Subject: Hand-operated fuse switch for our feeder cabinets

We build low-voltage distribution cabinets and need a three-pole fuse switch disconnector for NH3 fuse links, for feeders of 630 A at 690 V, 50 Hz. One electrician must be able to isolate the feeder by hand under load, change a fuse without tools and switch on again. We need 20,000 a year, supplied without fuses.

The switch hangs upright on a steel plate, held by four M6 screws driven from the front. It may take up 280 mm of width, 330 mm of height and 160 mm of depth. One person holds it while starting the screws, so please stay under 4.5 kg.

It must take any NH3 link to IEC 60269-2, at up to 48 W each. Cables enter from above and below, up to 300 mm², with lugs drilled for M10 studs. Their palms are up to 46 mm wide and 8 mm thick, and we tighten them to 32 N m.

Closing with three fuses fitted may take no more than 400 N at the hand, and the shut switch must stand that push. A 12 mm test finger must touch nothing live (IP20), whether the switch is shut, open or has its fuses out. It must pass IEC 60947-3, with a conditional fault current of 100 kA at 690 V.

From the front, staff must see which fuse has blown, with no auxiliary supply. They must also be able to probe for voltage at both ends of each fuse without opening the switch. Some sites want that access locked from the inside, and all of them seal the shut switch with 1.5 mm wire.

Your shop moulds plastics and stamps sheet metal. Moulds may have side slides but no collapsing cores. Assembly is by hand, without gluing or plastic welding.

The designer's answer:

**What the switch has to survive**

1. Three cases size the parts.
   - Current: 630 A runs continuously beside three 48 W fuses. I allow 50 W for the switch itself, so 3 × 48 + 50 = 194 W must leave the housing.
   - Hand: 400 N pushes on the grip of the shut cover.
   - Arc: the current is broken at whatever speed the hand gives.

**Letting the fuses do the switching**

2. The fuses ride in a hinged cover, and their blades are the moving contacts. The alternative is fixed fuses with a separate knife switch in series. The 150 mm fuse and the two cable ends already take 326 mm. Under the 330 mm limit that leaves 4 mm, and two more 30 mm jaws alone need 60 mm. Pulling fuses singly with a handle would not open three poles together.

3. The poles stand side by side. One above another, three 150 mm fuses need 450 mm. The pitch is 82 mm: a 3 mm phase wall leaves a 79 mm bay for a 75 mm fuse body. The width comes to 251 mm.

4. Depth is a chain of fixed sizes. The base floor's face is 30.5 mm off the plate, which leaves room below for insulated bolt heads. A fuse body hangs up to 15 mm under its blades, so the blades' lower edges sit at 48.5 mm. The grip lugs' heads then end at 118.5 mm, the cover's face is at 129 mm and the grip ends at 140.5 mm.

**A hinge that decides where the arc burns**

5. The pivots are at the bottom, 119 mm below the fuse's middle and 73 mm off the plate. The upper blades have the longer lever and leave their jaws first; the lower ones follow without current. Only the upper jaws need arc plates.

6. Each pivot is a 7 mm pin with a flat, 5 mm across. The hooks' 5.35 mm mouths pass it only near 50° of opening. The cover rests at 70°, and it lifts off with its fuses for changing them at a bench.

**Keeping fingers out with the cover off**

7. Protection has to stay on the base, so two guards with screens and narrow blade slots cover the jaws. A fuse body's rear upper corner lies 156.5 mm above the pivot and 39.5 mm behind it. It therefore swings out by √(156.5² + 39.5²) − 156.5 = 4.9 mm. The screens stand 82.6 mm apart: 75 for the body, 4.9 for the swing and 2.7 for play.

8. The jaws lie 6.2 mm behind each screen's face, so they are 95 mm apart. An open NH3 base has 80 mm, which leaves no room for screens. The blades still engage by 24.5 mm above and 30 mm below. The pair of jaws is centred 3 mm above the fuse's middle, because the body swings upward.

**Carrying 630 A**

9. Each contact is one piece of 3 mm silver-plated copper, from cable stud to jaw. A separate jaw would add a joint that heats. At their full width, two 30 mm leaves carry 630 / (2 × 30 × 3) = 3.5 A/mm². The flanged strap has 228 mm², and 201 mm² at its screw holes.

10. Copper creeps when warm, so a steel hairpin spring presses the leaves. I estimate 230 N on each blade face. At a friction of 0.2 a blade drags 2 × 0.2 × 230 = 92 N. The blades grip at levers of 182 and 59.5 mm and the hand at 257.5 mm, so sliding the blades home takes 3 × 92 × 241.5 / 257.5 ≈ 260 N. Spreading the leaves at their flares comes on top.

11. The M10 bolt's head sits in a hexagon pocket, so one spanner tightens the lug. Of the 30 mm bolt, 13.6 mm is left above strap, washers and nut, enough for an 8 mm palm.

**Breaking the arc**

12. Each upper jaw keeps its full height only over its outer 12 mm. The blade leaves there, 24 mm above the screen's face, behind five notched steel plates. Cowls in the top terminal cover turn the gas into each pole's own cable room, away from the hand.

**Holding, watching and testing each fuse**

13. A holder takes the fuse by its standard grip lugs, in two keyhole slots. A rocking latch drops in above the upper lug and a button frees it. The latch has a steel coil spring, because a plastic one would relax beside a hot fuse.

14. A circuit board bridges each fuse through two bronze springs on its lugs. A sound fuse shorts it; a blown one puts the mains across it and its lamp flashes. Four 160 kΩ resistors limit the current to 690 / 640,000 = 1.1 mA.

15. A clear window slides down 11 mm to bring two 2.3 mm probe holes in front of the lugs. A slide set from inside the cover blocks the window's detent. Two tabs on the upper guard pass through the cover and take the seal wire.

**Making it at 20,000 a year**

- Base, cover, guards, terminal covers, holders and latches: injection moulded in PA6-GF30 V0. This asks for walls of about 2 to 3 mm, draft, and a cored grip, which also saves mass. Side slides form the base's vents, the cover's hooks, the arc chutes and the holders' tunnels.
- Windows: moulded in clear PC V0 in a polished tool. Lock slides: moulded in PA6 V0.
- Contacts: progressive die, bend radius equal to the thickness, then silver plated. The jaw gap is coined.
- Arc plates: blanked from 1.2 mm steel and nickel plated.
- Sensing springs: stamped from 0.25 mm phosphor bronze and tinned.
- Jaw and latch springs: formed from wire.
- Marker: die cut from PC film.
- Indicator boards: FR4, fitted with their parts and varnished.
- Bought: M10 × 30 bolts, nuts, flat and conical washers, and 4.2 × 16 and 3.5 × 13 tapping screws.
- Pad printed: LINE on the top terminal cover, and between the windows a warning to prove the feeder dead at the jaws, with the cover open.
- Loose in the box: six heat-shrink sleeves for the cable lugs.

**Assembly**

1. Drop the six bolts into the base, lay the contacts over them and screw them down.
2. Push on the jaw springs; fit washers and nuts.
3. Snap 15 arc plates into the upper guard, then both guards onto the base. Add the marker and the terminal covers.
4. Solder the sensing springs to the boards; put boards and lock slides into the holders.
5. Lay the cover face down. Drop in windows, latches and coil springs, then screw down the holders.
6. Hook the cover on at 50° and close it.

**Check against the brief**

Four changes asked for below are not in the model that follows yet: the lamps' new sensing, the fixed test points, the closer latch, and the stronger stops and hinge. Each of them holds up its release.

- Width 280, height 330, depth 160 mm: met as drawn, at 251, 329 and 140.5 mm over all features; whether the last 1 mm of height covers the mouldings' tolerances and the nylon's swelling has to be worked out.
- Mass under 4.5 kg: 3.86 kg estimated, to be weighed.
- Four M6 screws from the front: met, through 6.6 mm holes under the outer poles, with the cover off.
- Any NH3 link: missed for the largest bodies. Pushed up 4 mm to the latch, they swing to 37.5 + 4 + 4.8 = 46.3 mm above the middle, and the upper screen stands at 44.3 mm. The latch must hold every lug down on its seat, and this is then to be tested; the slots and latch allow for the lugs' ±2.5 mm. A gauge for an open base will not pass on jaws 95 mm apart.
- 300 mm² lugs on M10: met for palms that reach no more than 19 mm past the stud's centre, where the strap screws' heads begin (the brief doesn't give this reach, so the buyer must be asked for it); the lower entries open to 48 mm and the upper ones to 42 mm, and in both only the barrel or the cable lies. The 32 N m is to be tested.
- Closing force of 400 N: to be tested. The nominal is 260 N for sliding alone, but leaves 0.1 mm out of place could bring it to the limit, so every jaw is gauged. The peak at the flares must be worked out first; if it passes 400 N, they need a gentler angle.
- 400 N on the shut cover: to be tested.
- IP20: missed at the lugs' barrels, where they outreach the terminal covers, until the fitter has sleeved them; elsewhere to be tested with the jointed finger, whose narrow side comes within an estimated 0.7 mm of a jaw. If the supply comes from below, the fuses also stay live until the lower blades part, at about 33° of opening. So it may be fed only from above, to which the buyer has yet to agree, and the top terminal cover is printed LINE. A bottom terminal cover only 5 mm deep would end 30 mm past its studs and leave the barrels bare, so it is 35 mm deep and ends 60 mm past them; the top one ends 56 mm past its own. A long 300 mm² lug outreaches both, so six heat-shrink sleeves come with the switch. The fitter threads them on before crimping and shrinks them from the cable's insulation up to the palm.
- Fuse change without tools, inside lock and seals: met. A finger on the button frees the fuse; the lock slide leaves the window's detent 0.2 mm of the 1.3 mm it must bend; the 1.5 mm wire passes 2 mm holes.
- Blown-fuse light: missed for links with insulated grip lugs, which the springs cannot sense; with live lugs, also missed while no load is connected, because it stays dark, and otherwise to be tested on real feeders. The springs must touch the blades instead, and resistors must join the boards' load sides to light a lamp without a load; room and insulation have to be worked out.
- Probing: missed for links with insulated grip lugs; with live lugs, to be tested, because a fuse that the jaws have pushed up to its latch lies up to 4 mm higher than the probe holes are set for. The holes must lead to fixed test points wired to the sensing springs; their place has to be worked out together with the springs'. A spring that has lost touch makes a live end read dead, so the cover is printed with a warning to prove the feeder dead at the jaws, with the cover open.
- IEC 60947-3, 100 kA and heat rise: to be tested.

Two hazards stay open. There is no stored-energy drive, so the fitter must open and close it briskly; the switching tests must include a slow hand, and if it fails them, a spring drive must be added. The open cover's stops are only about 35 mm from the pivots; I estimate that they bear some 200 N at the grip, not 400 N. Pulling three fuses out takes about as much as sliding them home, 260 N and at worst 400 N, and a hand that pulls through could break the stops and drop the cover; the stops, the hinge arms and the pivots must be strengthened until they hold a 400 N pull that runs on into them with three fuses in the cover, and this is to be tested.

design.py (build123d, millimetres) builds the pieces and their assembly, and ends with product, the parts list, where each made piece names the folder of its shop programs. Its other words: bodies: what moves as one, the first standing still; joins: how the copies of a body hold; joints: a tree, each at 0 in the pose drawn; holds_by: the pair that keeps a setting, or hand, or load; stops: copies that meet at the end of a range; followers: pushed along until they touch; springs: their two ends; order: each copy with the way it comes from, and how far; show: about six seconds of the product at work; stands: false if it is held, hung or bolted down; mounted: what a wall, door or bench holds; limbs: a latch, tab or flap that bends as part of its piece; yearly: how many are made in a year; spec: the ratings, loads, sizes and flows of such a product; turn: leaves its place by turning; tools: tool points with their payload. Part 1 of 2:

FILE: design.py
"""Three-pole NH3 fuse switch disconnector, 630 A 690 V, with blown-fuse lights; sold without its fuse links.

Pieces lie on their backs: X across, Y along the fuse from its middle, Z out from the mounting plate. A pair is a span.
"""
from math import copysign, cos, radians, sin, sqrt, tan

from build123d import *


HALF, PITCH, MIDDLE = 125, 82, 162
POLES, BETWEEN, SIDES = (-PITCH, 0, PITCH), (-PITCH / 2, PITCH / 2), (-1, 1)
WALL, THIN, PLAY, DRAFT = 2.5, 2, 0.2, 0.5  # inside corners of the mouldings are sharp
LEAN = tan(radians(DRAFT))
CUT = Mode.SUBTRACT

# NH3 fuse link, IEC 60269-2: blades 6 x 32; lugs 62 apart inside and 68 outside, both +-2.5; their heads, 20 x 10 on necks of 6, begin 60 above the blade's lower edge
BLADE_Z, LUG_GAP, LUG_T, LUG_W, NECK_W = (48.5, 80.5), 62, 3, 20, 6.5
LUGS, LUG_HEAD = (-LUG_GAP / 2 - LUG_T, LUG_GAP / 2), (BLADE_Z[0] + 60, BLADE_Z[0] + 70)
BLADE_SLOT, BLADE_REACH = 6.6, 81  # the blades swing inside these

# Base
BASE_Y, SIDE_BACK, RIM, RIM_END, STEP_Z = (-127, 126), 18, 90, 123, 66
FLOOR, INSIDE = (28, 30.5), 122
BAY_Y, BAY_TOP, PHASE_T = 50, 112, 3  # phase walls
FIN_Y, NOTCH_Y, NOTCH_W, DENT = 33.5, 54, 6, 1.5
VENT_W, VENT_L, VENT_ROWS, FLUTE_DEEP = 2.3, 12, (8, 26, 41.5), 0.5  # the vents keep out a 2.5 mm probe
VENT_Z = [37.5 + 5.6 * k for k in range(8)]
CATCH_Y, CATCH_L, CATCH_Z, FRONT_CATCH_Z = 75, 6.5, VENT_Z[3], 85
PIVOT_Y, PIVOT_Z, PEG_Y, PEG_HOLE = -119, 73, 117, 5
PIVOT_D, PIVOT_FLAT, STOP_Y, STOP_Z, CHEEK_X, CHEEK_END = 7, 1.5, (-107, -84), 83.5, (111.5, 115.3), -68
OPEN, UNHOOK = 70, 50  # degrees: the cover rests on its stops; its hooks lift off the pivots
FIXINGS = [(s * (PITCH + k * 15), k * 12.5) for s in SIDES for k in SIDES]  # the NH base's 30 x 25, under the outer poles only
FEET, FOOT_D, SOLE, FIXING_D = [(0, 0), *FIXINGS], 21, 3, 6.6  # for M6
REST_X, REST_Y, TIES = 118.6, (100, 103), (-65.5, 92)  # ribs under the shut cover, and ribs behind the floor
END_FINS = [(CHEEK_X[0] + 1, -118), (HALF, BASE_Y[1] - 1)]  # they keep a finger behind the base from the cable lugs
CLIP_Y, CLIP_Z, CLIP_W, BEAD_T = -116, 54, 8, 5  # the bottom cover hooks behind beads on the phase walls

# Contacts for NH3 blades, IEC 60269-2, with this switch's M10 studs. The jaws stand 95 apart for an open base's 80: the largest fuse body
# swings in between two screens, and the jaws lie further behind these than the IP2X test finger gets into a blade's slot
CONTACT_Y, CLIPS_APART, TERMINALS_APART, SET_BACK = 3, 95, 210, 6.2
COPPER, COPPER_R, STRAP_W, STRAP_L, FLANGE, CORNER = 3, 3, 46, 73, 8, 1.5  # a flanged strap of 228 mm2; its flat takes a 300 mm2 lug
JAW_L, JAW_GAP, RISE, SHOULDER, LAND, FLARE, LIP = 30, 5, 10.2, 75, 13.7, 30, 4.5  # two greased leaves of 90 mm2
HORN_Y, CUT_BACK = 18, (5, 1)  # the leaves are cut back below the flare up to a horn, where a blade makes first and breaks last
STUD_Y, STUD_HOLE = (TERMINALS_APART - CLIPS_APART) / 2, 10.5  # M10 stud for cable lugs
STRAP_SCREWS, STRAP_HOLE, STRAP_PILOT, STRAP_BOSS = [(s * 11.5, 34.5) for s in SIDES], 4.5, 3.5, 9
BOSS_DEEP, KEY_Y, KEY_HIGH = 14, (4, 7), 12
MID_R = COPPER_R + COPPER / 2
LAND_IN = 1.3  # degrees: the lands lean in, so that they lie flat on the blade that spreads them
SLANT = (STRAP_W / 2 + COPPER_R - JAW_GAP / 2 - LAND / 2 * sin(radians(LAND_IN)) - 2 * MID_R * (1 - cos(radians(SHOULDER)))) / sin(radians(SHOULDER))
LEAF = [(STRAP_W / 2, 90), (RISE, SHOULDER), (SLANT, LAND_IN - SHOULDER), (LAND, -LAND_IN - FLARE), (LIP, 0)]  # straight, then bend
LAND_Z = COPPER / 2 + MID_R + RISE + MID_R * (2 * sin(radians(SHOULDER)) - sin(radians(LAND_IN))) + SLANT * cos(radians(SHOULDER)) + LAND / 2
WIRE, WIRE_R, BOW, TOE_IN, TOE_OUT, TOE, SINK = 3.5, 7, 4.5, 8, 30, 6, 0.5  # hairpin spring; its knees sink into slots in the leaves
KNEE_X = JAW_GAP / 2 + COPPER + WIRE / 2 - SINK
LEG = (BOW / 2 + WIRE_R * (2 * cos(radians(TOE_IN)) - 1) - KNEE_X) / sin(radians(TOE_IN))
HAIRPIN = [(BOW / 2, 90 + TOE_IN), (LEG, -TOE_IN - TOE_OUT), (TOE, 0)]
KNEE_Y = WIRE_R * (1 + 2 * sin(radians(TOE_IN))) + LEG * cos(radians(TOE_IN))
KNEE_R = WIRE_R + WIRE / 2
SEAT_Y = (-sqrt(SINK * (2 * KNEE_R - SINK)), SINK / tan(radians(TOE_IN)) + KNEE_R * tan(radians(TOE_IN / 2)))  # from the knee
SEAT_W, SEAT_TILT = WIRE + PLAY, 12  # the spring's bow is raised, so that a cable lug passes between it and the stud
M10_AF, M10_HEAD, M10_L, NUT_H, WASHER_T, LOCK_T = 16, 6.4, 30, 8.4, 2.5, 2.5
CONTACTS = [Pos(x, CONTACT_Y) * Rot(Z=turn) * Pos(0, CLIPS_APART / 2) for turn in (0, 180) for x in POLES]

# Guards and arc chutes
UPPER_X, LOWER_X, FACE_X, FACE_END, LOWER_Y, UPPER_Y, UPPER_TOP = 118, 114, 121.8, -93, (-125, -40), (44.5, RIM_END), 84
HOOD_X, HOOD_END, HOOD_TOP, SCREEN_T, SCREEN_Z = 14, 90, 105, 1.6, 34
PLATE_T, PLATE_W, PLATE_Y, PLATE_GRIP, PLATE_GAP, NOTCH_V = 1.2, 24, (55, 93.5), 1.5, 10, 3
PLATE_SEAT, PLATE_EAR, PLATE_R, CLAW_Y, CLAW_T, CLAW = 71, 16, 0.6, (78, 97), 1.7, 1.2
PLATE_Z = [UPPER_TOP + 2.5 + 3.5 * k for k in range(5)]
LEG_W, LEG_LEAN, LEG_BARB, BARB_W, LOWER_LEG, TAB_HIGH, TORSION_BAR = 10, 0.6, 1.2, 6, 61, 10, 4
SEAL_X, SEAL_Y, SEAL_W, SEAL_TOP, SEAL_EYE, SEAL_HOLE = 101, 73, 8, 137.5, 134, 2
MARKER, MARKER_AT, MARKER_T, MARKER_DEEP, MARKER_LIP, RING_AT = (34, 13), (-95.5, -113), 0.5, 1.2, (0.8, 8), (0, -116)
AIR_X, AIR_W, AIR_Z, DECK_VENT_Y = (18, 23, 28), 3, 45, (50, 72)  # air rises through both screens, from cable entry to cable entry
UPPER = UPPER_X, UPPER_Y, UPPER_TOP, CLIPS_APART / 2 + CONTACT_Y - SET_BACK, CATCH_Y  # half width, deck, its height, the screen's face, legs
LOWER = LOWER_X, (-LOWER_Y[1], -LOWER_Y[0]), RIM, CLIPS_APART / 2 - CONTACT_Y - SET_BACK, LOWER_LEG

# Terminal covers
CAP_X, CAP_STEP, CAP_TOP, CAP_Z, PRY_Z, PRY_DEEP = 125.5, 158, 164, 70, ((52, 61), (67, 77)), 1.5
CHANNEL_X, CHANNEL_W, CHANNEL_NECK, CODE_X, STUB_AT = 32.5, 10, 4, 117, (28, 30)
LIP_X, LIP_W, LEG_X, BARB = 27, 3, (120.2, 122.1), 0.8
SCORE_X, SCORE_Z, SCORE_W, SCORE_DEEP = (14, 21), (36, 49, 61), 1, 1
LUG_ENTRY, DUCT_X, COWL_Y, COWL_TOP = 48, 21.5, (84, 103), 107.3  # a lower entry passes the palm of a 300 mm2 lug

# Cover
COVER_X, COVER_FOOT, FRONT, CREASE, EDGE, BEVEL = 123.3, -92, 129, 57, 2.5, (4.8, 2)
BROW, CROWN = (93, 134.5), (132.5, 137)
GRIP_Y, GRIP_Z, GRIP_D, RIB_PITCH, RIB_T, GRIP_END = 138.5, 132, 17, 5.8, 2.8, 125
RIBS, CHEEK_RIB = range(-20, 21), 15
SCOOP_X, SCOOP_MID, SCOOP_END = 85.4, (106, 114.5), 111
RING_Y, RING_Z, RING_D, RING_BORE = (-53, 85), 101, 13, 9
GROOVE_Z, GROOVE_Y, LOUVRE_END = [93.5 + 5.2 * k for k in range(7)], (-88, 49), -60
RELIEFS, ARM_RELIEF, RELIEF_DEEP = ((-48, -31), (29, 77)), -77, 1.5
KEY_D, KEY_SLOT, SLIT_AT, SLIT = 6.5, (3.5, 12.6), (-27, 68.5), (2.5, 19)
ARM_X, ARM_R, ARM_END, ARM_BACK, ARM_RIM, NECK_R, HOOK_R, HEEL, GRIP_SLOT = (116, 121.8), (46, 64), -54.5, 18.5, 4, 7, 10, 12, 7
ARM_WEB, ELBOW_Y, ROOT_END, ROOT_R = 3.8, (-106, -77), -38.5, 12  # the arm is solid at its elbow, and its web runs on behind the louvres
DETENT_D, DETENT, DETENT_Y = 5, 0.9, (83, 96)
EAR_X, EAR_D, EAR_T, SOCKET, BEAM_T, HOLDER_PILOT, HOLDER_BOSS = 32, 10, 4, 1.5, 1.8, 2.9, 7
HOLDER_SCREWS = [(s * EAR_X, y) for s in SIDES for y in (-48.5, 53.3)]

# Window and its lock
PANE_X, PANE_Y, PANE_Z, TRAVEL = 21, (-89, CREASE), (127, FRONT), 11
FIELD_Y, FRAME_Z = (-85, 47), 126.5
RAIL_X, TONGUE_X, TONGUE_Z, GUIDE_X = 18.3, 25, (124.7, 126.3), (25.2, 27.3)
TONGUE_END = COVER_FOOT + WALL + (TONGUE_Z[1] - RIM) * LEAN + TRAVEL
NUB_Y, NUB, FINGER_X, FINGER_Z, FINGER_ROOT = -59, 1.3, 23.1, (123.3, TONGUE_Z[1]), 3  # the nubs fill their notches unstrained, so they don't creep beside a hot fuse
PROBES, PROBE_D, DIMPLE_Y, DIMPLE_D, WIRE_AT = (-22, 44), 2.3, -48.5, 12, (-5.5, -78)
PANE_MARKS = ((-8, -3), (-75.5, -72)), ((12.5, 18), (-54, -51.5))
LOCK_X, LOCK_Y, LOCK_Z, LOCK_TRAVEL = (9.5, 18.2), (-76, -53), (123.5, 126.8), 6
LOCK_DOT, LOCK_ARROW = (15.3, -61), (15.5, -71)
THUMB_AT, THUMB, LOCK_FINGER, LOCK_NUB = (15, -66), (4, 3), (1.8, 15), (-74.5, -1)

# Fuse holder, latch and indicator
HOLDER_X, HOLDER_Z, HOLDER_FOOT, LOWER_BLOCK, UPPER_BLOCK = 20.5, (LUG_HEAD[0] - THIN, 124.5), -87.5, (-52.8, -16), (22, 56)
THROAT = [(7, -7), (5.5, -4), (5.5, 7), (12.5, 17)]  # from the lug's seat
HEAD_X, HEAD_Y, HEAD_TOP = LUG_W / 2 + 1, (-2, 14.5), LUG_HEAD[1] + 1.5  # the room in which a lug's head slides
KEYHOLE = [(NECK_W / 2, 0), (NECK_W / 2, 8), (HEAD_X - 0.5, 11), (HEAD_X - 0.5, 18.5)]
PEEP, PORTS = ((-18, -16), (8, 12)), [((14, 18), (25, 29.5)), ((15, 18.3), (-53, -44))]
NICK_X, NICK_D, BAY_STEP, BLOCK_RIB = 10, 2.4, ((15.5, 19), (16, 23)), ((14, 19), (-17, -14.5))
FORK, FORK_END, FORK_BACK, POSTS = 6, -73, 116, ((-8.5, -7), (1, 4))
BUTTON_Y, BUTTON_D, BUTTON_TOP, ARCH_R = 61, 10, 130, 7.3
AXLE_Y, AXLE_Z, AXLE_D, ROCKER_T, ROCK = 50, 122.8, 3, 2.4, 17
NOSE_Y, PAWL_Y, PAWL_Z, PAWL_L = 34.6, 38, LUG_HEAD[1] - 1.5, 9  # the pawl swings clear of the longest link's lug, and above the tunnel's roof
COIL_D, COIL_WIRE, COIL_Z = 6, 0.6, (HOLDER_Z[0] + THIN, BUTTON_TOP - THIN)
BOARD_Y, BOARD_Z, BOARD_T, BOARD_X, LED_AT = (-40, 37), (108.5, 124.3), 1.6, -22.4, (12, 117.3)
FEELER_T, FEELER_W, FEELER_R, FEELER_FOOT, FEELER_Z = 0.25, 5, 0.75, 7, 112  # its toe is seated behind the holder's wall
FEELER, FEELER_Y = [(FEELER_FOOT, 90), (7, 31), (20, -45), (1.5, 0)], [y + 4.7 for y in LUGS]  # the crest follows a lug from its seat to the latch
KEEPERS, BOARD_PLAY = (-38, 36), 0.3


def about(middle, size):
    return middle - size / 2, middle + size / 2


def both(half):
    """A whole outline from its right half."""
    return half + [(-x, y) for x, y in reversed(half)]


def outline(points):
    with BuildSketch() as sketch:
        Polygon(*points, align=None)
    return sketch.sketch


def oblong(us, vs):
    with BuildSketch() as sketch:
        with Locations((sum(us) / 2, sum(vs) / 2)):
            Rectangle(abs(us[1] - us[0]), abs(vs[1] - vs[0]))
    return sketch.sketch


def disc(d, at=(0, 0)):
    with BuildSketch() as sketch:
        with Locations(at):
            Circle(d / 2)
    return sketch.sketch


def hexagon(flats, at=(0, 0)):
    with BuildSketch() as sketch:
        with Locations(at):
            RegularPolygon(flats / 2, 6, major_radius=False)
    return sketch.sketch


def nub(x, y, high):
    """A detent bump on a face at x, with flanks of 45 degrees."""
    foot = abs(high) + 0.4
    return outline([(x - high / 2, y - foot), (x, y - foot), (x + high, y - 0.4), (x + high, y + 0.4), (x, y + foot), (x - high / 2, y + foot)][::1 if high > 0 else -1])


def prism(sketch, span, axis="Z"):
    """A sketch extruded along an axis; it is drawn in the other two, in the order X, Y, Z."""
    plane = {"X": Plane.YZ.offset(span[0]), "Y": Plane.XZ.offset(-span[0]), "Z": Plane.XY.offset(span[0])}[axis]
    with BuildPart() as part:
        extrude(plane * sketch, span[1] - span[0], dir=getattr(Axis, axis).direction)
    return part.part


def drafted(sketch, span, axis="Z", angle=DRAFT):
    """The same, narrowing toward the end of the span."""
    way = getattr(Axis, axis)
    with BuildPart() as part:
        add(prism(sketch, span, axis))
        draft(faces().filter_by(way, reverse=True), Plane(way.direction * span[0], z_dir=way.direction * (span[1] - span[0])), angle)
    return part.part


def box(xs, ys, zs):
    return prism(oblong(xs, ys), zs)


def block(xs, ys, zs):
    return drafted(oblong(xs, ys), zs)


def pair(shape):
    """A feature and its twin on the left."""
    return [shape, shape.mirror(Plane.YZ)]


def bent(runs, radius):
    """The centre line of strip or wire that starts along X."""
    with BuildLine() as line:
        at, heading = (0, 0), 0
        for length, turn in runs:
            last = PolarLine(at, length, heading)
            if turn:
                last = JernArc(last @ 1, last % 1, radius, turn)
            at, heading = last @ 1, heading + turn
    return line.line


def side_wall(ys):
    inner = [(INSIDE + (RIM - FLOOR[1]) * LEAN, RIM), (INSIDE, FLOOR[1]), (INSIDE, FLOOR[0]), (INSIDE + PLAY, SIDE_BACK)]
    return prism(outline([(HALF, SIDE_BACK), (HALF, RIM), *inner]), ys, "Y")


def pivot_window():
    """The opening in the floor behind a pivot and its stop"""
    xs, back = (CHEEK_X[1] - 1.2, INSIDE + 1.2), SIDE_BACK - 1
    return block(xs, (BASE_Y[0] + THIN, STOP_Y[0]), (back, PIVOT_Z)) + block(xs, (STOP_Y[0] - 2, STOP_Y[1] + 1), (back, STOP_Z))


def make_base():
    through = (INSIDE - 1, HALF)
    with BuildPart() as side:
        add(side_wall(BASE_Y))
        add(box(through, (RIM_END, BASE_Y[1]), (STEP_Z, RIM)), mode=CUT)
        add([box((HALF - FLUTE_DEEP, HALF), BASE_Y, about(z, VENT_W)) for z in VENT_Z[:-1]], mode=CUT)
        add([box(through, about(s * y, VENT_L), about(z, VENT_W)) for z in VENT_Z for y in VENT_ROWS for s in SIDES], mode=CUT)
        add([box(through, about(s * CATCH_Y, CATCH_L), about(z, VENT_W)) for z in (CATCH_Z, VENT_Z[5], FRONT_CATCH_Z) for s in SIDES], mode=CUT)
        add([box((HALF - DENT, HALF), about(s * CATCH_Y, CATCH_L), about(FLOOR[0], VENT_W)) for s in SIDES], mode=CUT)
        add([box(through, about(s * NOTCH_Y, NOTCH_W), (SIDE_BACK, FLOOR[0])) for s in SIDES], mode=CUT)
        add(prism(disc(PEG_HOLE, (PEG_Y, PIVOT_Z)), through, "X"), mode=CUT)
        add(prism(disc(PEG_HOLE, (PIVOT_Y, PIVOT_Z)), (HALF - DENT, HALF), "X"), mode=CUT)
    with BuildPart() as seat:  # webs against the spanner's torque, blind screw bosses and the bolt's pocket
        add(pair(block((STRAP_W / 2 + COPPER_R + COPPER + PLAY, PITCH / 2), KEY_Y, (FLOOR[1], FLOOR[1] + KEY_HIGH))))
        add([drafted(disc(STRAP_BOSS, at), (FLOOR[0], FLOOR[0] - BOSS_DEEP)) for at in STRAP_SCREWS])
        add(drafted(hexagon(M10_AF + 2 * WALL, (0, STUD_Y)), (FLOOR[0], FLOOR[0] - M10_HEAD - PLAY)))
    with BuildPart() as base:
        add(box((-INSIDE, INSIDE), BASE_Y, FLOOR))
        add(pair(side.part))
        # a flatted pivot and the open cover's stop bridge from each side wall to a cheek
        for xs, y, z in ((CHEEK_X, CHEEK_END, RIM - THIN), ((CHEEK_X[0], INSIDE + THIN), BASE_Y[0] + 4, CLIP_Z)):
            add(pair(block(xs, (BASE_Y[0], y), (FLOOR[1], z))))
        add(pair(pivot_window() + box((CHEEK_X[1], INSIDE), (STOP_Y[0], CHEEK_END - THIN), FLOOR)), mode=CUT)  # the arms' heels swing through the floor
        bridge = (CHEEK_X[0] + THIN, INSIDE + 1)
        add(pair(prism(disc(PIVOT_D, (PIVOT_Y, PIVOT_Z)) & oblong(BASE_Y, (PIVOT_Z - PIVOT_FLAT, RIM)), bridge, "X")))
        add(pair(box(bridge, STOP_Y, (STOP_Z, RIM - THIN))))
        add(pair(block((REST_X, INSIDE + 1.5), REST_Y, (FLOOR[1], RIM))))
        # phase walls, stepped to carry the guards
        with BuildPart(mode=Mode.PRIVATE) as phase:
            add(block(about(0, PHASE_T), BASE_Y, (FLOOR[1], BAY_TOP)))
            add(block(about(0, BEAD_T), (BASE_Y[0], CLIP_Y - 0.1), (FLOOR[1], BAY_TOP)))
            add(block(about(0, 10), (-MIDDLE, -BAY_Y), (BAY_TOP, RIM - THIN)), mode=CUT)
            add(block(about(0, 10), (BAY_Y, MIDDLE), (BAY_TOP, UPPER_TOP - THIN)), mode=CUT)
        with Locations([(x, 0) for x in BETWEEN]):
            add(phase.part)
            add(block(about(0, THIN), [y for half, y in END_FINS], (FLOOR[0], 0)))
        for half, y in [(HALF, -FIN_Y), (HALF, FIN_Y), *END_FINS]:
            add(prism(outline([(y - 1, FLOOR[0]), (y - 0.7, 0), (y + 0.7, 0), (y + 1, FLOOR[0])]), (-half, half), "X"))
        # ribs tie the side walls and the feet to the phase walls
        tie = prism(outline(both([(PITCH, 0), (INSIDE + 1, SIDE_BACK + 1), (INSIDE + 1, FLOOR[0])])), BASE_Y, "Y")
        add([tie & block((-HALF, HALF), about(y, THIN), (FLOOR[0], 0)) for y in TIES])
        add([block((x, copysign(PITCH / 2, x)), about(y, THIN), (FLOOR[0], 0)) for x, y in FIXINGS])
        with Locations(FEET):  # sunk feet
            add(drafted(disc(FOOT_D), (FLOOR[0], 0)))
            add(drafted(disc(FOOT_D - 2 * WALL), (FLOOR[1], SOLE)), mode=CUT)
        add([prism(disc(FIXING_D, at), (0, SOLE)) for at in FIXINGS], mode=CUT)
        with Locations(CONTACTS):
            add(seat.part)
            add([drafted(disc(STRAP_PILOT, at), (FLOOR[1], FLOOR[1] - BOSS_DEEP)) for at in STRAP_SCREWS], mode=CUT)
            add(drafted(hexagon(M10_AF + 2 * PLAY, (0, STUD_Y)), (FLOOR[1], FLOOR[1] - M10_HEAD - PLAY)), mode=CUT)
        for x, y in ((UPPER_X + LEG_LEAN, CATCH_Y), (LOWER_X + LEG_LEAN, -LOWER_LEG)):  # slots for the guards' barbs, with collars for creepage
            inner = x - THIN - LEG_BARB - PLAY
            add(pair(block((inner - THIN, INSIDE + 1), about(y, CATCH_L + 2 * THIN), (FLOOR[0], SIDE_BACK))))
            add(pair(block((inner - PLAY, INSIDE - 0.5), about(y, CATCH_L + 2 * PLAY), (SIDE_BACK, FLOOR[0])) + box((inner, x + PLAY), about(y, CATCH_L), FLOOR)), mode=CUT)
    return base.part


def leg_face(half, top):
    """The outer face of a guard's leg, from the deck to the barb."""
    return [(half, top - THIN), (half + LEG_LEAN, FLOOR[0] - PLAY)]


def guard(half, ys, top, face, leg_y):
    """A deck with a finger screen before the jaws, on two legs that stand on the base's floor and snap through it; it lies toward +Y"""
    (root, (x, z)), under = leg_face(half, top), top - THIN
    leg = outline([(half - THIN, under), (x - THIN, z - 4), (x - 1, z - 4), (x + LEG_BARB, z - 0.5), (x + LEG_BARB, z), (x, z), root])
    screen = [(ys[0], top), (face, PIVOT_Z), (face - (PIVOT_Z - SCREEN_Z) * LEAN, SCREEN_Z)]
    behind = prism(outline([*screen, (ys[1], SCREEN_Z), (ys[1], top)]), (-half, half), "X")
    with BuildPart() as deck:
        add(behind - Pos(0, SCREEN_T) * behind)
        add(box((-half, half), (ys[0] + 1, ys[1]), (under, top)))
        add(pair(prism(leg, ys, "Y") & block((0, HALF), about(leg_y, LEG_W), (top, FLOOR[1]))))
        add(pair(prism(leg, ys, "Y") & block((0, HALF), about(leg_y, BARB_W), (FLOOR[1], 0))))
        # release: a screwdriver in the slit levers the tab outward; the deck's edge twists, and the leg draws its barb in
        add(pair(block((half - THIN, half), about(leg_y, LEG_W), (top, top + TAB_HIGH))))
        add(pair(box((half - TORSION_BAR - THIN, half - TORSION_BAR), about(leg_y, LEG_W + 2 * TORSION_BAR), (under, top))), mode=CUT)
        with Locations([(x, 0) for x in POLES]):  # cheeks line the blade's slot as far as the jaw, and back the blade in a short circuit
            add(behind & block(about(0, BLADE_SLOT + 2 * WALL), (0, face + SET_BACK - PLAY), (under, BLADE_Z[0] - 3.5)))
            add([vent for x in AIR_X[:2] for vent in pair(box(about(x, THIN), DECK_VENT_Y, (under, top)))], mode=CUT)
    return deck.part


def guard_slots(edge, deck, top):
    """Ways for the blades, with a lead-in, for cooling air and for the phase walls"""
    low, reach = BLADE_Z[0] - 1.5, BLADE_REACH + 0.5
    wide = BLADE_SLOT + 2 * (top - low) * LEAN
    ways = [block(about(0, wide), (0, reach), (top, low)) + drafted(oblong(about(0, wide + 2), (0, reach + 1)), (top, top - THIN), angle=45)]
    ways += [block(about(s * x, AIR_W), (0, edge + THIN), (deck, AIR_Z)) for x in AIR_X for s in SIDES]
    return [Pos(x, 0) * way for x in POLES for way in ways] + [block(about(x, PHASE_T + 1.6), (0, BAY_Y + 1), (top, FLOOR[1])) for x in BETWEEN]


def chute():
    """The grooved room in a hood, open upward"""
    ys = (HOOD_END, PLATE_SEAT)
    grow = 2 * (ys[0] - ys[1]) * LEAN + PLAY
    with BuildPart() as room:
        add(drafted(oblong(about(0, PLATE_W - 2 * PLATE_GRIP), (UPPER_TOP + 0.5, HOOD_TOP - 1.5)), (HOOD_END, UPPER_Y[0] + THIN), "Y"))
        add([drafted(oblong(about(0, PLATE_W + 2 * PLAY), about(z + PLATE_T / 2, PLATE_T + grow)), ys, "Y") for z in PLATE_Z])
    return room.part


def claw_window():
    """It frees a claw from the deck"""
    return box((HOOD_X + PLAY, PLATE_EAR + CLAW_T + 1.5), (CLAW_Y[0], CLAW_Y[1] + 1.5), (UPPER_TOP - THIN, PLATE_Z[0] - 1.5))


def make_upper_guard():
    under, (y0, y1) = UPPER_TOP - THIN, about(SEAL_Y, SEAL_W)
    tongue, hood = COVER_X - WALL - PLAY, PITCH + HOOD_X - 1
    face, catch, (root, tip) = PLATE_EAR + PLAY, PLATE_Y[1] + PLAY, CLAW_Y
    claw = [(HOOD_X - 1, root - WALL), (face + CLAW_T, root - WALL), (face + CLAW_T, tip), (face + 0.5, tip), (face - CLAW, catch + 0.8), (face - CLAW, catch),
            (face, catch), (face, root), (HOOD_X - 1, root)]
    with BuildPart() as upper:
        add(guard(*UPPER))
        add([block(about(x, THIN), (BAY_Y + 1, COWL_Y[1] - 1), (UPPER_TOP, BAY_TOP)) for x in BETWEEN])  # the phase walls run on between the hoods
        with Locations([(x, 0) for x in POLES]):  # arc hoods
            add(block((-HOOD_X, HOOD_X), (UPPER_Y[0], HOOD_END), (UPPER_TOP, HOOD_TOP)))
            add(chute(), mode=CUT)
            add(pair(drafted(outline(claw), (UPPER_TOP, HOOD_TOP - THIN))))  # claws snap behind the plates' ears
            add(pair(claw_window()), mode=CUT)
        add(guard_slots(UPPER_Y[0], UPPER_TOP, HOOD_TOP), mode=CUT)
        with BuildPart(mode=Mode.PRIVATE) as seal:  # tab for the seal wire
            add(block(about(SEAL_X, 3.4), (y0 - 0.4, y1 + 0.4), (UPPER_TOP, SEAL_TOP)))
            chamfer(edges().filter_by(Axis.X).group_by(Axis.Z)[-1], 2.8)
            add(prism(disc(SEAL_HOLE, (SEAL_Y, SEAL_EYE)), about(SEAL_X, 4), "X"), mode=CUT)
            stay = [(hood, UPPER_TOP), (UPPER_X - 2 * TORSION_BAR, UPPER_TOP), (SEAL_X, FRONT), (hood, HOOD_TOP)]
            add(prism(outline(stay), UPPER_Y, "Y") & block((0, HALF), about(SEAL_Y + THIN, WALL), (UPPER_TOP, FRONT)))
        add(pair(seal.part))
        # tongues that click into the cover's upper rings
        blade = [(tongue - 2.8, under), (tongue - 0.3, under), (tongue, RING_Z - 2.1), (tongue - 0.5, RING_Z + 4), (tongue - THIN, RING_Z + 4)]
        bump = [(tongue - 1, RING_Z - 2.1), (tongue, RING_Z - 2.1), (tongue + DETENT, RING_Z - 2.1 + DETENT), (tongue + DETENT, RING_Z - 0.5), (tongue - 1, RING_Z + 3)]
        add(pair(prism(outline(blade), UPPER_Y, "Y") & block((0, HALF), DETENT_Y, (under, BAY_TOP))))
        add(pair(prism(outline(bump), about(RING_Y[1], 3), "Y")))
        add(pair(block((UPPER_X - PLAY, INSIDE), (BAY_Y + 2, CATCH_Y - LEG_W), (under, RIM + RELIEF_DEEP))))  # pads in the upper reliefs of the cover's rim
    return upper.part


def make_lower_guard():
    floor = RIM - MARKER_DEEP
    with BuildPart() as lower:
        with Locations(Rot(Z=180)):
            add(guard(*LOWER))
            add(guard_slots(-LOWER_Y[1], RIM, RIM), mode=CUT)
        add(box((-FACE_X, FACE_X), (LOWER_Y[0], FACE_END), (RIM - THIN, RIM)))
        with Locations([(x, 0) for x in POLES]):  # ribs each side of the jaws
            add(pair(block(about(HOOD_X, 1.4), (COVER_FOOT, LOWER_Y[1] - 1), (RIM - THIN, BLADE_Z[1] - 3))))
        add(box(about(MARKER_AT[0], MARKER[0]), about(MARKER_AT[1], MARKER[1]), (floor, RIM)), mode=CUT)
        for s in SIDES:  # a lip at each end of the marker field, over a window
            end = MARKER_AT[0] + s * MARKER[0] / 2
            add(box((end, end - s * MARKER_LIP[0]), about(MARKER_AT[1], MARKER_LIP[1]), (floor + MARKER_T, RIM)))
            add(box((end, end - s * THIN), about(MARKER_AT[1], MARKER_LIP[1]), (RIM - THIN, floor)), mode=CUT)
        add(drafted(disc(7, RING_AT) - disc(4, RING_AT), (RIM, RIM - 0.4), angle=30), mode=CUT)
    return lower.part


def make_marker():
    with BuildPart() as marker:
        with BuildSketch():
            RectangleRounded(MARKER[0] - 2 * PLAY, MARKER[1] - 2 * PLAY, MARKER_T)
        extrude(amount=MARKER_T)
    return marker.part


def scores(xs):
    """Break-out lines of the three cable entries, narrow and wide, in X and Z."""
    with BuildSketch() as lines:
        with Locations([(x, 0) for x in POLES]):
            add([oblong(about(s * x, SCORE_W), (0, z)) for s in SIDES for x, z in zip(xs, (SCORE_Z[-1] + SCORE_W / 2, CAP_Z))])
            add([oblong((-x, x), about(z, SCORE_W)) for x, z in zip((xs[1], xs[0], xs[0]), SCORE_Z)])
    return lines.sketch


def duct(wall):
    """A cowl over a hood's mouth: it covers the plates and turns the arc gas into its own pole's cable room; with a wall, the room in it"""
    xs, deck = (wall - DUCT_X, DUCT_X - wall), UPPER_TOP + PLAY
    cowl = block(xs, (COWL_Y[0] - wall, COWL_Y[1] - wall), (deck, COWL_TOP - wall))
    return cowl + block(xs, (HOOD_END, CAP_STEP - 1), (deck, RIM - max(wall, 0.5)))


def make_top_cover():
    rise = RIM * LEAN
    inner, rib = CAP_X - THIN, CHANNEL_W / 2 + 1.5
    with BuildPart() as cap:
        add(block((-CAP_X, CAP_X), (RIM_END - 5, CAP_TOP + 5), (0, RIM)))
        add(prism(outline([(BASE_Y[1], 0), (CAP_TOP, 0), (CAP_TOP, CAP_Z), (CAP_STEP + PLAY, CAP_Z), (CAP_STEP, RIM), (RIM_END, RIM), (RIM_END + PLAY, STEP_Z + PLAY),
                           (BASE_Y[1], STEP_Z + PLAY)]), (-MIDDLE, MIDDLE), "X"), mode=Mode.INTERSECT)
        fillet(edges().filter_by(Axis.Y).group_by(Axis.Z)[-1], 1.2)
        add(block((-inner, inner), (RIM_END - 5, CAP_STEP - THIN + rise), (0, RIM - THIN)), mode=CUT)
        for xs in ((-inner, -CHANNEL_X - rib), (rib - CHANNEL_X, CHANNEL_X - rib), (CHANNEL_X + rib, inner)):
            add(block(xs, (BASE_Y[1], CAP_TOP - THIN + 0.2), (0, CAP_Z - THIN)), mode=CUT)
        add([Pos(x, 0) * (duct(0) - duct(THIN)) for x in POLES])
        # T-slots and stubs for an extension shroud
        add(pair(block(about(CHANNEL_X, CHANNEL_W), (CAP_STEP + PLAY, CAP_TOP - 1.2), (CAP_Z, 0))), mode=CUT)
        add(pair(box(about(CHANNEL_X, CHANNEL_NECK), (CAP_TOP - 3, CAP_TOP), (0, CAP_Z))), mode=CUT)
        add(pair(prism(disc(3, STUB_AT), (CAP_TOP, CAP_TOP + 3), "Y")))
        add(pair(box(about(CODE_X, 7), about(CAP_STEP + 2.2, THIN), (CAP_Z - THIN, CAP_Z))), mode=CUT)
        add(prism(scores(SCORE_X), (CAP_TOP - SCORE_DEEP, CAP_TOP), "Y"), mode=CUT)
        add([box(about(x + s * SCORE_X[1], SCORE_W), (CAP_STEP + PLAY, CAP_TOP), (CAP_Z - SCORE_DEEP, CAP_Z)) for x in POLES for s in SIDES], mode=CUT)
        add([box(about(x, 2 * SCORE_X[1]), (CAP_STEP + PLAY, CAP_STEP + PLAY + SCORE_W), (CAP_Z - SCORE_DEEP, CAP_Z)) for x in POLES], mode=CUT)
        # phase ribs, and fingers whose pegs snap into the base
        add([block(about(x, WALL), (y, CAP_STEP - 0.5), (RIM - THIN, z)) for x in BETWEEN for y, z in ((BASE_Y[1], FLOOR[0]), (RIM_END + PLAY, UPPER_TOP - THIN + PLAY))])
        add(pair(block((LEG_X[0], inner), (RIM_END + 0.5, RIM_END + 4), (RIM - THIN, RIM - 8))))
        add(pair(block(LEG_X, (PEG_Y - 4, RIM_END + 3), (RIM - 0.5, RIM - 8))))
        add(pair(block(LEG_X, about(PEG_Y, 8), (RIM - 0.5, PIVOT_Z - 4))))
        with BuildPart(mode=Mode.PRIVATE) as peg:
            tip = INSIDE + (PIVOT_Z - FLOOR[1]) * LEAN + BARB
            add(prism(disc(PEG_HOLE - 2 * PLAY, (PEG_Y, PIVOT_Z)), (LEG_X[1] - 1, tip), "X"))
            add(prism(outline([(LEG_X[1] - 0.3, PEG_Y - 3), (HALF, PEG_Y - 3), (tip, PEG_Y)]), about(PIVOT_Z, 6)), mode=CUT)
        add(pair(peg.part))
    return cap.part


def make_bottom_cover():
    ys, inner = (-MIDDLE, THIN - MIDDLE), CAP_X - THIN
    side, root = (PITCH + BEAD_T) / 2, BASE_Y[0] - 3
    with BuildPart() as cap:
        add(drafted(oblong((-CAP_X, CAP_X), (0, RIM)), (BASE_Y[0], ys[0]), "Y"))
        add(drafted(oblong((-inner, inner), (THIN, RIM - THIN)), (BASE_Y[0], ys[1]), "Y"), mode=CUT)
        add(box((-FACE_X, FACE_X), (BASE_Y[0], LOWER_Y[0] - 0.3), (RIM - THIN, RIM)))
        add([box((-MIDDLE, MIDDLE), (BASE_Y[0] - PRY_DEEP, BASE_Y[0]), zs) for zs in PRY_Z], mode=CUT)  # notches for a screwdriver
        add(box((-inner, inner), (ys[1], ys[1] + 1.5), (RIM - 11, RIM - THIN)))
        add(box((-MIDDLE, MIDDLE), (ys[0], ys[0] + 1.5), (RIM - 9, RIM)), mode=CUT)
        lines = scores((SCORE_X[0], LUG_ENTRY / 2)) + [oblong(about(x, LUG_ENTRY + SCORE_W), about(CAP_Z, SCORE_W)) for x in POLES]  # they part the back rim too
        add([prism(lines, (ys[0], ys[0] + SCORE_DEEP), "Y"), prism(lines, (ys[1], BASE_Y[0]), "Y")], mode=CUT)
        # ribs, slotted to sit astride the base's floor, and phase walls that carry barbed tongues beside the base's own
        tip = BASE_Y[0] + 6
        add([drafted(oblong(about(x + s * LIP_X, LIP_W), (1, FLOOR[1] + WALL)), (ys[1], tip), "Y") for x in POLES for s in SIDES])
        add(drafted(oblong((-INSIDE, INSIDE), (FLOOR[0] - 0.3, FLOOR[1] + 0.3)), (tip, root), "Y"), mode=CUT)
        add(pair(drafted(oblong((side, side + WALL), (1, RIM - 1)), (ys[1], root), "Y")))
        tongue = [(side + 2.1, root), (side + 1.4, CLIP_Y + 3), (side + 0.3, CLIP_Y + 3), (side - BARB, CLIP_Y + 0.5), (side - BARB, root)]
        add(pair(prism(outline(tongue), about(CLIP_Z, CLIP_W))))
        # the pin behind each barb draws out through the end wall
        add(pair(drafted(oblong((side - 2 * THIN, side + 0.6), about(CLIP_Z, CLIP_W + 1)), (ys[0], CLIP_Y), "Y")), mode=CUT)
    return cap.part


def horn_cut(flare):
    """What is cut from a leaf beside its horn."""
    with BuildSketch() as cut:
        Polygon((0, flare - CUT_BACK[0]), (HORN_Y, flare - CUT_BACK[1]), (HORN_Y, RIM), (0, RIM), align=None)
        fillet(vertices().group_by(Axis.X)[-1], CORNER)
    return cut.sketch


def make_contact():
    with BuildPart() as contact:
        with BuildSketch(Plane.XZ):
            trace(Pos(0, COPPER / 2) * bent(LEAF, MID_R), COPPER)
        extrude(amount=STRAP_L, dir=(0, 1, 0))
        top = COPPER_R + COPPER + FLANGE
        add(box((0, STRAP_W), (JAW_L, STRAP_L), (top, RIM)), mode=CUT)
        fillet(edges().filter_by(Axis.X).filter_by_position(Axis.Z, top - 0.1, top + 0.1), CORNER)
        with BuildSketch(Plane.YZ):
            with Locations(Location((JAW_L / 2, LAND_Z), SEAT_TILT) * Pos(sum(SEAT_Y) / 2, 0)):
                SlotOverall(SEAT_Y[1] - SEAT_Y[0], SEAT_W)
            add(horn_cut(LAND_Z + LAND / 2))
        extrude(amount=STRAP_W, mode=CUT)
        mirror(about=Plane.YZ)
        add([prism(disc(STUD_HOLE, (0, STUD_Y)), (0, COPPER)), *[prism(disc(STRAP_HOLE, at), (0, COPPER)) for at in STRAP_SCREWS]], mode=CUT)
    return contact.part


def make_jaw_spring():
    with BuildPart() as spring:
        with BuildSketch(Plane.YZ):
            Circle(WIRE / 2)
        sweep(path=bent(HAIRPIN, WIRE_R))
        mirror(about=Plane.YZ)
    return spring.part


def splitter_outline():
    """Two prongs that stand back from the blade's slot, shoulders that lie in the grooves, and ears for the claws."""
    (tip, end), notch, half, ear = PLATE_Y, PLATE_GAP / 2, PLATE_W / 2 - PLAY, HOOD_END + 0.5
    prong = half - THIN
    return both([(notch, BLADE_REACH - 1), (notch, tip), (prong, tip), (prong, PLATE_SEAT), (half, PLATE_SEAT), (half, ear), (PLATE_EAR, ear),
                 (PLATE_EAR, end)]) + [(0, BLADE_REACH + NOTCH_V)]


def make_splitter():
    with BuildPart() as plate:
        with BuildSketch():
            Polygon(*splitter_outline(), align=None)
            fillet(vertices(), PLATE_R)
        extrude(amount=PLATE_T)
    return plate.part


def hull(wall):
    """The cover's side view; with a wall, the room behind it."""
    with BuildSketch() as view:
        with BuildLine():
            foot, front, edge = COVER_FOOT + wall, FRONT - wall, EDGE * (not wall)
            knee = [(foot + (front - edge - RIM) * LEAN, front - edge)] + [(foot + edge, front)] * bool(edge)
            Polyline((RIM_END, RIM), (foot, RIM), *knee, (CREASE, front))
            face = ThreePointArc((CREASE, front), (BROW[0], BROW[1] - wall), (CROWN[0], CROWN[1] - wall))
            if wall:
                Polyline(face @ 1, (CROWN[0], CAP_TOP), (CAP_TOP, CAP_TOP), (CAP_TOP, RIM), (RIM_END, RIM))
            else:
                Line(face @ 1, (GRIP_Y - 1, GRIP_Z - 8))
                RadiusArc((GRIP_Y - 1, GRIP_Z - 8), (RIM_END, RIM), -60)
        make_face()
        if not wall:
            add(disc(GRIP_D, (GRIP_Y, GRIP_Z)))
    return view.sketch


def scoop(wall):
    """The finger recess; with a wall, its back."""
    with BuildSketch() as view:
        with BuildLine():
            floor = ThreePointArc(BROW, SCOOP_MID, (SCOOP_END, RIM + WALL))
        add(oblong((BROW[0] - 10, CAP_TOP + 5), (RIM + WALL - wall, GRIP_Z + GRIP_D / 2 + 2)))
        add(disc(2 * (floor.radius - wall), floor.arc_center), mode=CUT)
    half = SCOOP_X + wall + (CAP_TOP - RIM) * LEAN
    return prism(view.sketch, (-HALF, HALF), "X") & block((-half, half), (0, 2 * CAP_TOP), (CAP_TOP, RIM - 1))


def hook():
    """A swan-neck hinge arm, drawn open against its stop; its mouth passes the pivot's flat at UNHOOK"""
    stop, reach, bore = STOP_Z - PIVOT_Z, ARM_R[1], PIVOT_D / 2 + 0.15
    with BuildSketch() as arm:
        add((disc(2 * reach) - disc(2 * ARM_R[0])) & oblong((-reach, reach), (0, reach)))
        add(outline([(-HOOK_R / 2, HOOK_R - 1.5), (0, 0.2 - HOOK_R), (reach, -HEEL), (reach, stop), (1, stop)]) & disc(2 * reach))
        fillet(vertices().sort_by_distance((ARM_R[0], stop))[0], NECK_R)
        Circle(HOOK_R)
        add(disc(2 * bore) + Rot(Z=OPEN - UNHOOK) * oblong((-2 * HOOK_R, 0), (-PIVOT_FLAT - PLAY, bore)), mode=CUT)
    with BuildSketch() as view:
        add(Location((PIVOT_Y, PIVOT_Z), -OPEN) * arm.sketch)
        add(oblong((-CAP_TOP, 0), (ARM_BACK, RIM + THIN)), mode=Mode.INTERSECT)
        neck = view.sketch
        add(outline([(PIVOT_Y + reach - 2, PIVOT_Z - 14), (PIVOT_Y + reach, PIVOT_Z - 4), (ARM_END, RIM), (ARM_END + 0.4, FRONT - WALL), (COVER_FOOT + 1, FRONT - WALL),
                     (COVER_FOOT + 1, RIM), (PIVOT_Y + reach - 2, RIM)]))
        fillet(vertices().sort_by_distance((PIVOT_Y + ARM_R[0], RIM))[0], WALL)
    pocket = offset(neck, -ARM_RIM, mode=Mode.PRIVATE) - disc(2 * HOOK_R, (PIVOT_Y, PIVOT_Z)) - oblong(ELBOW_Y, (0, RIM))
    channel = prism(view.sketch, (0, HALF), "X") - prism(pocket, (ARM_X[0] + ARM_WEB, HALF), "X")
    with BuildSketch() as root:  # a web leads its pull into the side wall, and runs out along the rim
        edge = RIM + RELIEF_DEEP
        Polygon((ARM_END - ARM_RIM, PIVOT_Z - 18), (RELIEFS[0][0] - 1, edge), (ROOT_END, edge), (ROOT_END + 0.4, FRONT - WALL), (ARM_END - THIN, FRONT - WALL), align=None)
        fillet(vertices().sort_by_distance((RELIEFS[0][0], edge))[0], ROOT_R)
    width = prism(arm_section(), (-CAP_TOP, 0), "Y")
    return (channel + (prism(root.sketch, (0, HALF), "X") & Pos(ARM_RIM, 0) * width)) & width


def arm_section():
    return outline([(ARM_X[0], ARM_BACK), (ARM_X[1], ARM_BACK), (ARM_X[1], FRONT), (ARM_X[0] - (FRONT - ARM_BACK) * LEAN, FRONT)])

def make_cover():
    inner, under, r = COVER_X - WALL, FRONT - WALL, GRIP_D / 2
    centre, cheek = (GRIP_Y, GRIP_Z), SCOOP_X + WALL
    with BuildPart() as room:
        add(prism(hull(WALL), (-HALF, HALF), "X"))
        add(block((-inner, inner), (-CAP_TOP, 2 * CAP_TOP), (RIM, CAP_TOP)), mode=Mode.INTERSECT)
        add(scoop(WALL), mode=CUT)
    with BuildPart() as rib:
        with BuildSketch():
            Polygon(*both([(RIB_T / 2, 0), (RIB_T / 2 - 0.3, r)]), align=None)
            fillet(vertices().group_by(Axis.Y)[-1], 0.6)
        revolve(axis=Axis.X)
    with BuildPart() as cover:
        add(prism(hull(0), (-HALF, HALF), "X"))
        add(drafted(outline(both([(COVER_X - 3, COVER_FOOT - 1), (COVER_X, COVER_FOOT + 2), (COVER_X, CAP_TOP)])), (RIM, CAP_TOP)), mode=Mode.INTERSECT)
        with BuildPart(mode=Mode.PRIVATE) as bevel:  # the side bevel runs out above the crease
            for y, z in ((COVER_FOOT, FRONT), (CREASE - 8, FRONT), (CREASE + 14, FRONT + 5)):
                with BuildSketch(Plane.XZ.offset(-y)):
                    Polygon((COVER_X - 2 * BEVEL[0], z + BEVEL[1]), (COVER_X + BEVEL[0], z - 2 * BEVEL[1]), (COVER_X + BEVEL[0], z + BEVEL[1]), align=None)
            loft(ruled=True)
        add([room.part, scoop(0)], mode=CUT)
        add([cut for ys in RELIEFS for cut in pair(box((inner - 0.5, HALF), ys, (RIM, RIM + RELIEF_DEEP)))], mode=CUT)
        add(pair(hook()))
        add(pair(bevel.part), mode=CUT)
        gusset = outline([(GRIP_Y - 24, CROWN[1] - 1), (GRIP_Y - 1, CROWN[1] - 1), (GRIP_Y - 1, GRIP_Z + r - 0.2)])
        add([edge for x in (cheek - 0.8, inner + 0.8) for edge in pair(prism(gusset, about(x, THIN), "X"))])
        add(pair(block((cheek - 1, inner + 1), (RIM_END - WALL, RIM_END), (CROWN[1] - 2, RIM))))
        # grip: a bar cored from behind, whose back runs on under webs over the cheeks; a row of ribs; a cored boss at each end
        slot = disc(GRIP_SLOT) + outline(both([(GRIP_SLOT / 2 + PLAY, -r), (GRIP_SLOT / 2, 0)]))
        bar = Pos(centre) * (disc(GRIP_D - 2) - slot)
        add([prism(bar, about(0, 2 * SCOOP_X + 3), "X"), prism(bar & oblong((0, CAP_TOP), (0, GRIP_Z + RIB_T)), about(0, 2 * inner + 2), "X")])
        add(pair(box((cheek - 1, inner + 1), (GRIP_Y - r - 0.5, GRIP_Y + r - 2), (GRIP_Z, GRIP_Z + RIB_T))))
        with Locations([(k * RIB_PITCH, *centre) for k in RIBS if abs(k) != CHEEK_RIB]):
            add(rib.part)
        add(pair(prism(disc(GRIP_D - 1.5, centre), (inner + 1, GRIP_END), "X")))
        with BuildSketch(mode=Mode.PRIVATE) as cross:
            with Locations(centre):
                Circle(r - 2.5)
                with PolarLocations(r - 3, 4):
                    Rectangle(5, 1.6, mode=CUT)
        add(pair(prism(cross.sketch, (GRIP_END - 2.8, GRIP_END), "X")), mode=CUT)
        # sides
        add([cut for z in GROOVE_Z for cut in pair(box((COVER_X - 1, HALF), GROOVE_Y, about(z, VENT_W)))], mode=CUT)
        add([cut for z in GROOVE_Z for cut in pair(drafted(oblong((GROOVE_Y[0], LOUVRE_END), about(z, VENT_W)), (COVER_X - 1, ARM_X[0] + THIN), "X"))], mode=CUT)
        add(pair(box((ARM_X[1], HALF), (ARM_RELIEF, RELIEFS[0][0]), (RIM, RIM + RELIEF_DEEP))), mode=CUT)
        for y in RING_Y:
            add(pair(prism(disc(RING_D, (y, RING_Z)), (inner + 1, GRIP_END - 0.5), "X")))
            add(pair(prism(disc(RING_BORE, (y, RING_Z)), (inner + 0.9, HALF), "X")), mode=CUT)
        add(pair(prism(disc(DETENT_D, (RING_Y[1], RING_Z)), (inner - 1, HALF), "X")), mode=CUT)
        # front
        add(pair(prism(disc(KEY_D, (SEAL_X, SEAL_Y)) + oblong(about(SEAL_X, KEY_SLOT[0]), about(SEAL_Y, KEY_SLOT[1])), (under, CAP_TOP))), mode=CUT)
        add(pair(drafted(disc(2 * KEY_D, (SEAL_X, SEAL_Y)), (SEAL_EYE, FRONT + 1), angle=45)), mode=CUT)
        add(box(about(SLIT_AT[0], SLIT[0]), about(SLIT_AT[1], SLIT[1]), (under, CAP_TOP)) - Pos(Z=1.3) * room.part, mode=CUT)
        add([block(about(x, BEAM_T), (COVER_FOOT, SCOOP_END), (BROW[1], BAY_TOP + 1)) & room.part for x in BETWEEN])  # phase ribs
        for x in (EAR_X, PITCH - EAR_X):  # beams lead the fuses' pull from the screw bosses to the foot and the recess
            add(pair(block(about(x, BEAM_T), (COVER_FOOT, SCOOP_END), (BROW[1], HOLDER_Z[0] + EAR_T + PLAY)) & room.part))
        with Locations([(x, 0) for x in POLES]):
            arch = disc(2 * ARCH_R, (0, BUTTON_Y)) + outline(both([(ARCH_R + 1, CREASE - 1), (ARCH_R - 0.2, BUTTON_Y + 1.5)]))
            add(prism(oblong(about(0, 2 * (PANE_X + PLAY)), (TONGUE_END - TRAVEL + 0.1, CREASE)) + arch, (under - 1, CAP_TOP)), mode=CUT)
            add(drafted(disc(2 * ARCH_R + 5, (0, BUTTON_Y)), (FRONT + 3, FRONT - 1), angle=45), mode=CUT)
            add(box(about(0, 2 * (PANE_X + PLAY)), (COVER_FOOT, 0), (PANE_Z[0] - 1, FRONT)), mode=CUT)
            # window guides with two detent notches, board keepers and screw bosses
            with BuildPart(mode=Mode.PRIVATE) as fittings:
                add(pair(box(GUIDE_X, (TONGUE_END - TRAVEL - 1, NUB_Y + 6), (LOCK_Z[0], under))))
                add(pair(box(GUIDE_X, (KEEPERS[1], CREASE - 1), (HOLDER_Z[1], under))))
                add([notch for y in (0, TRAVEL) for notch in pair(prism(nub(TONGUE_X, NUB_Y - y, NUB), (LOCK_Z[0], under)))], mode=CUT)
                for y in KEEPERS:
                    add(block((-GUIDE_X[1], BOARD_X - BOARD_PLAY), about(y, 1.6), (under, BOARD_Z[0] + 3)))
                    add(box((BOARD_X - 1, -PANE_X - PLAY), about(y, 1.4), (BOARD_Z[1] + BOARD_PLAY, under)))
                add([drafted(disc(HOLDER_BOSS + 0.3, at), (under, HOLDER_Z[0] + EAR_T - SOCKET)) for at in HOLDER_SCREWS])
            add(fittings.part)
            add([drafted(disc(HOLDER_PILOT, at), (HOLDER_Z[0] + EAR_T - SOCKET, under)) for at in HOLDER_SCREWS], mode=CUT)
    return cover.part


def make_window():
    with BuildPart() as window:
        with BuildSketch(Plane.XY.offset(FRAME_Z)):
            add(oblong((-PANE_X, PANE_X), PANE_Y))
            Polygon(*both([(ARCH_R + 0.5, CREASE), (ARCH_R - 0.6, BUTTON_Y + 1.5)]), align=None)
            add(disc(BUTTON_D + 0.6, (0, BUTTON_Y)) + oblong(about(0, BUTTON_D + 0.6), (BUTTON_Y, CAP_TOP)), mode=CUT)
        extrude(amount=FRONT - FRAME_Z)
        with BuildSketch(Plane.XY.offset(FRAME_Z)):  # the thinner viewing field
            with Locations((0, sum(FIELD_Y) / 2)):
                RectangleRounded(2 * RAIL_X, FIELD_Y[1] - FIELD_Y[0], THIN)
        extrude(amount=PANE_Z[0] - FRAME_Z, mode=CUT)
        # rails, tongues that lap the seams behind the cover's face, and two detent fingers with a lead-in for the lock
        rails, tip = (TONGUE_Z[0], PANE_Z[0]), NUB_Y + 1.8
        add([box((-PANE_X, -RAIL_X), (TONGUE_END, CREASE), rails), box((RAIL_X, PANE_X), (LOCK_Y[1] + TRAVEL + 1, CREASE), rails)])
        add(box((RAIL_X + 0.5, PANE_X), (TONGUE_END, NUB_Y - 4.5), rails))
        for keeper, end in zip(KEEPERS, (KEEPERS[1], CREASE)):
            add(pair(box((PANE_X, TONGUE_X), (keeper + TRAVEL + 1, end - 1), TONGUE_Z)))
        finger = outline([(PANE_X, TONGUE_END + FINGER_ROOT), (PANE_X, TONGUE_END), (TONGUE_X, TONGUE_END), (TONGUE_X, tip), (FINGER_X + 0.5, tip), (FINGER_X, NUB_Y),
                          (FINGER_X, TONGUE_END + FINGER_ROOT)])
        add(pair(prism(finger + nub(TONGUE_X, NUB_Y, NUB), FINGER_Z)))
        add([box(*mark, (FRONT - 0.4, FRONT)) for mark in PANE_MARKS], mode=CUT)
        with Locations([(0, y, FRONT) for y in PROBES]):
            CounterSinkHole(PROBE_D / 2, 3, counter_sink_angle=120)
        with Locations((*WIRE_AT, FRONT)):
            CounterSinkHole(SEAL_HOLE / 2, 1.8)
        add(drafted(disc(DIMPLE_D, (0, DIMPLE_Y)), (FRONT, FRONT + 1), angle=30))
        add(drafted(disc(DIMPLE_D - 2.5, (0, DIMPLE_Y)), (FRONT + 1, FRONT - 0.4), angle=30), mode=CUT)
    return window.part


def make_lock():
    (x0, x1), (y0, y1), slit = LOCK_X, LOCK_Y, LOCK_X[0] + LOCK_FINGER[0]
    with BuildPart() as lock:
        add(prism(oblong(LOCK_X, LOCK_Y) + nub(x0, *LOCK_NUB) - oblong((slit, slit + 1), (y0, y0 + LOCK_FINGER[1])), LOCK_Z))
        reach = FINGER_X - PLAY
        wing = [(x1, y1 - 4), (reach - 0.8, y1 - 4), (reach, y1 - 1), (reach, y1), (x1, y1)]
        add(prism(outline(wing), TONGUE_Z))  # slid down, it runs on a 15 degree taper behind the window's finger and blocks it
        add(block(about(THUMB_AT[0], THUMB[0]), about(THUMB_AT[1], THUMB[1]), (LOCK_Z[0], LOCK_Z[0] - 11)))  # a peg with a finger's room on each side
        with BuildSketch(Plane.XY.offset(LOCK_Z[1])):
            with Locations(LOCK_DOT):
                Circle(2.3)
            with Locations(LOCK_ARROW):
                Polygon((0, 0), *both([(1.8, 2), (0.9, 2), (0.9, 4.5)]), align=None)
        extrude(amount=-1, mode=CUT)
    return lock.part


def throats():
    """The two Y throats; the upper one runs on as the latch's well."""
    wide, well = THROAT[-1][0], BUTTON_D / 2 + 1.5
    lower = [(x, y + LUGS[0]) for x, y in THROAT] + [(wide, LOWER_BLOCK[1] + 2)]
    upper = [(x, y + LUGS[1]) for x, y in THROAT] + [(wide, UPPER_BLOCK[1] - THIN), (well, UPPER_BLOCK[1] - THIN), (well, BUTTON_Y + well)]
    return [outline(both(half)) for half in (lower, upper)]


def throat_rooms():
    return [drafted(throat, (HOLDER_Z[1], HOLDER_Z[0] + THIN)) for throat in throats()]
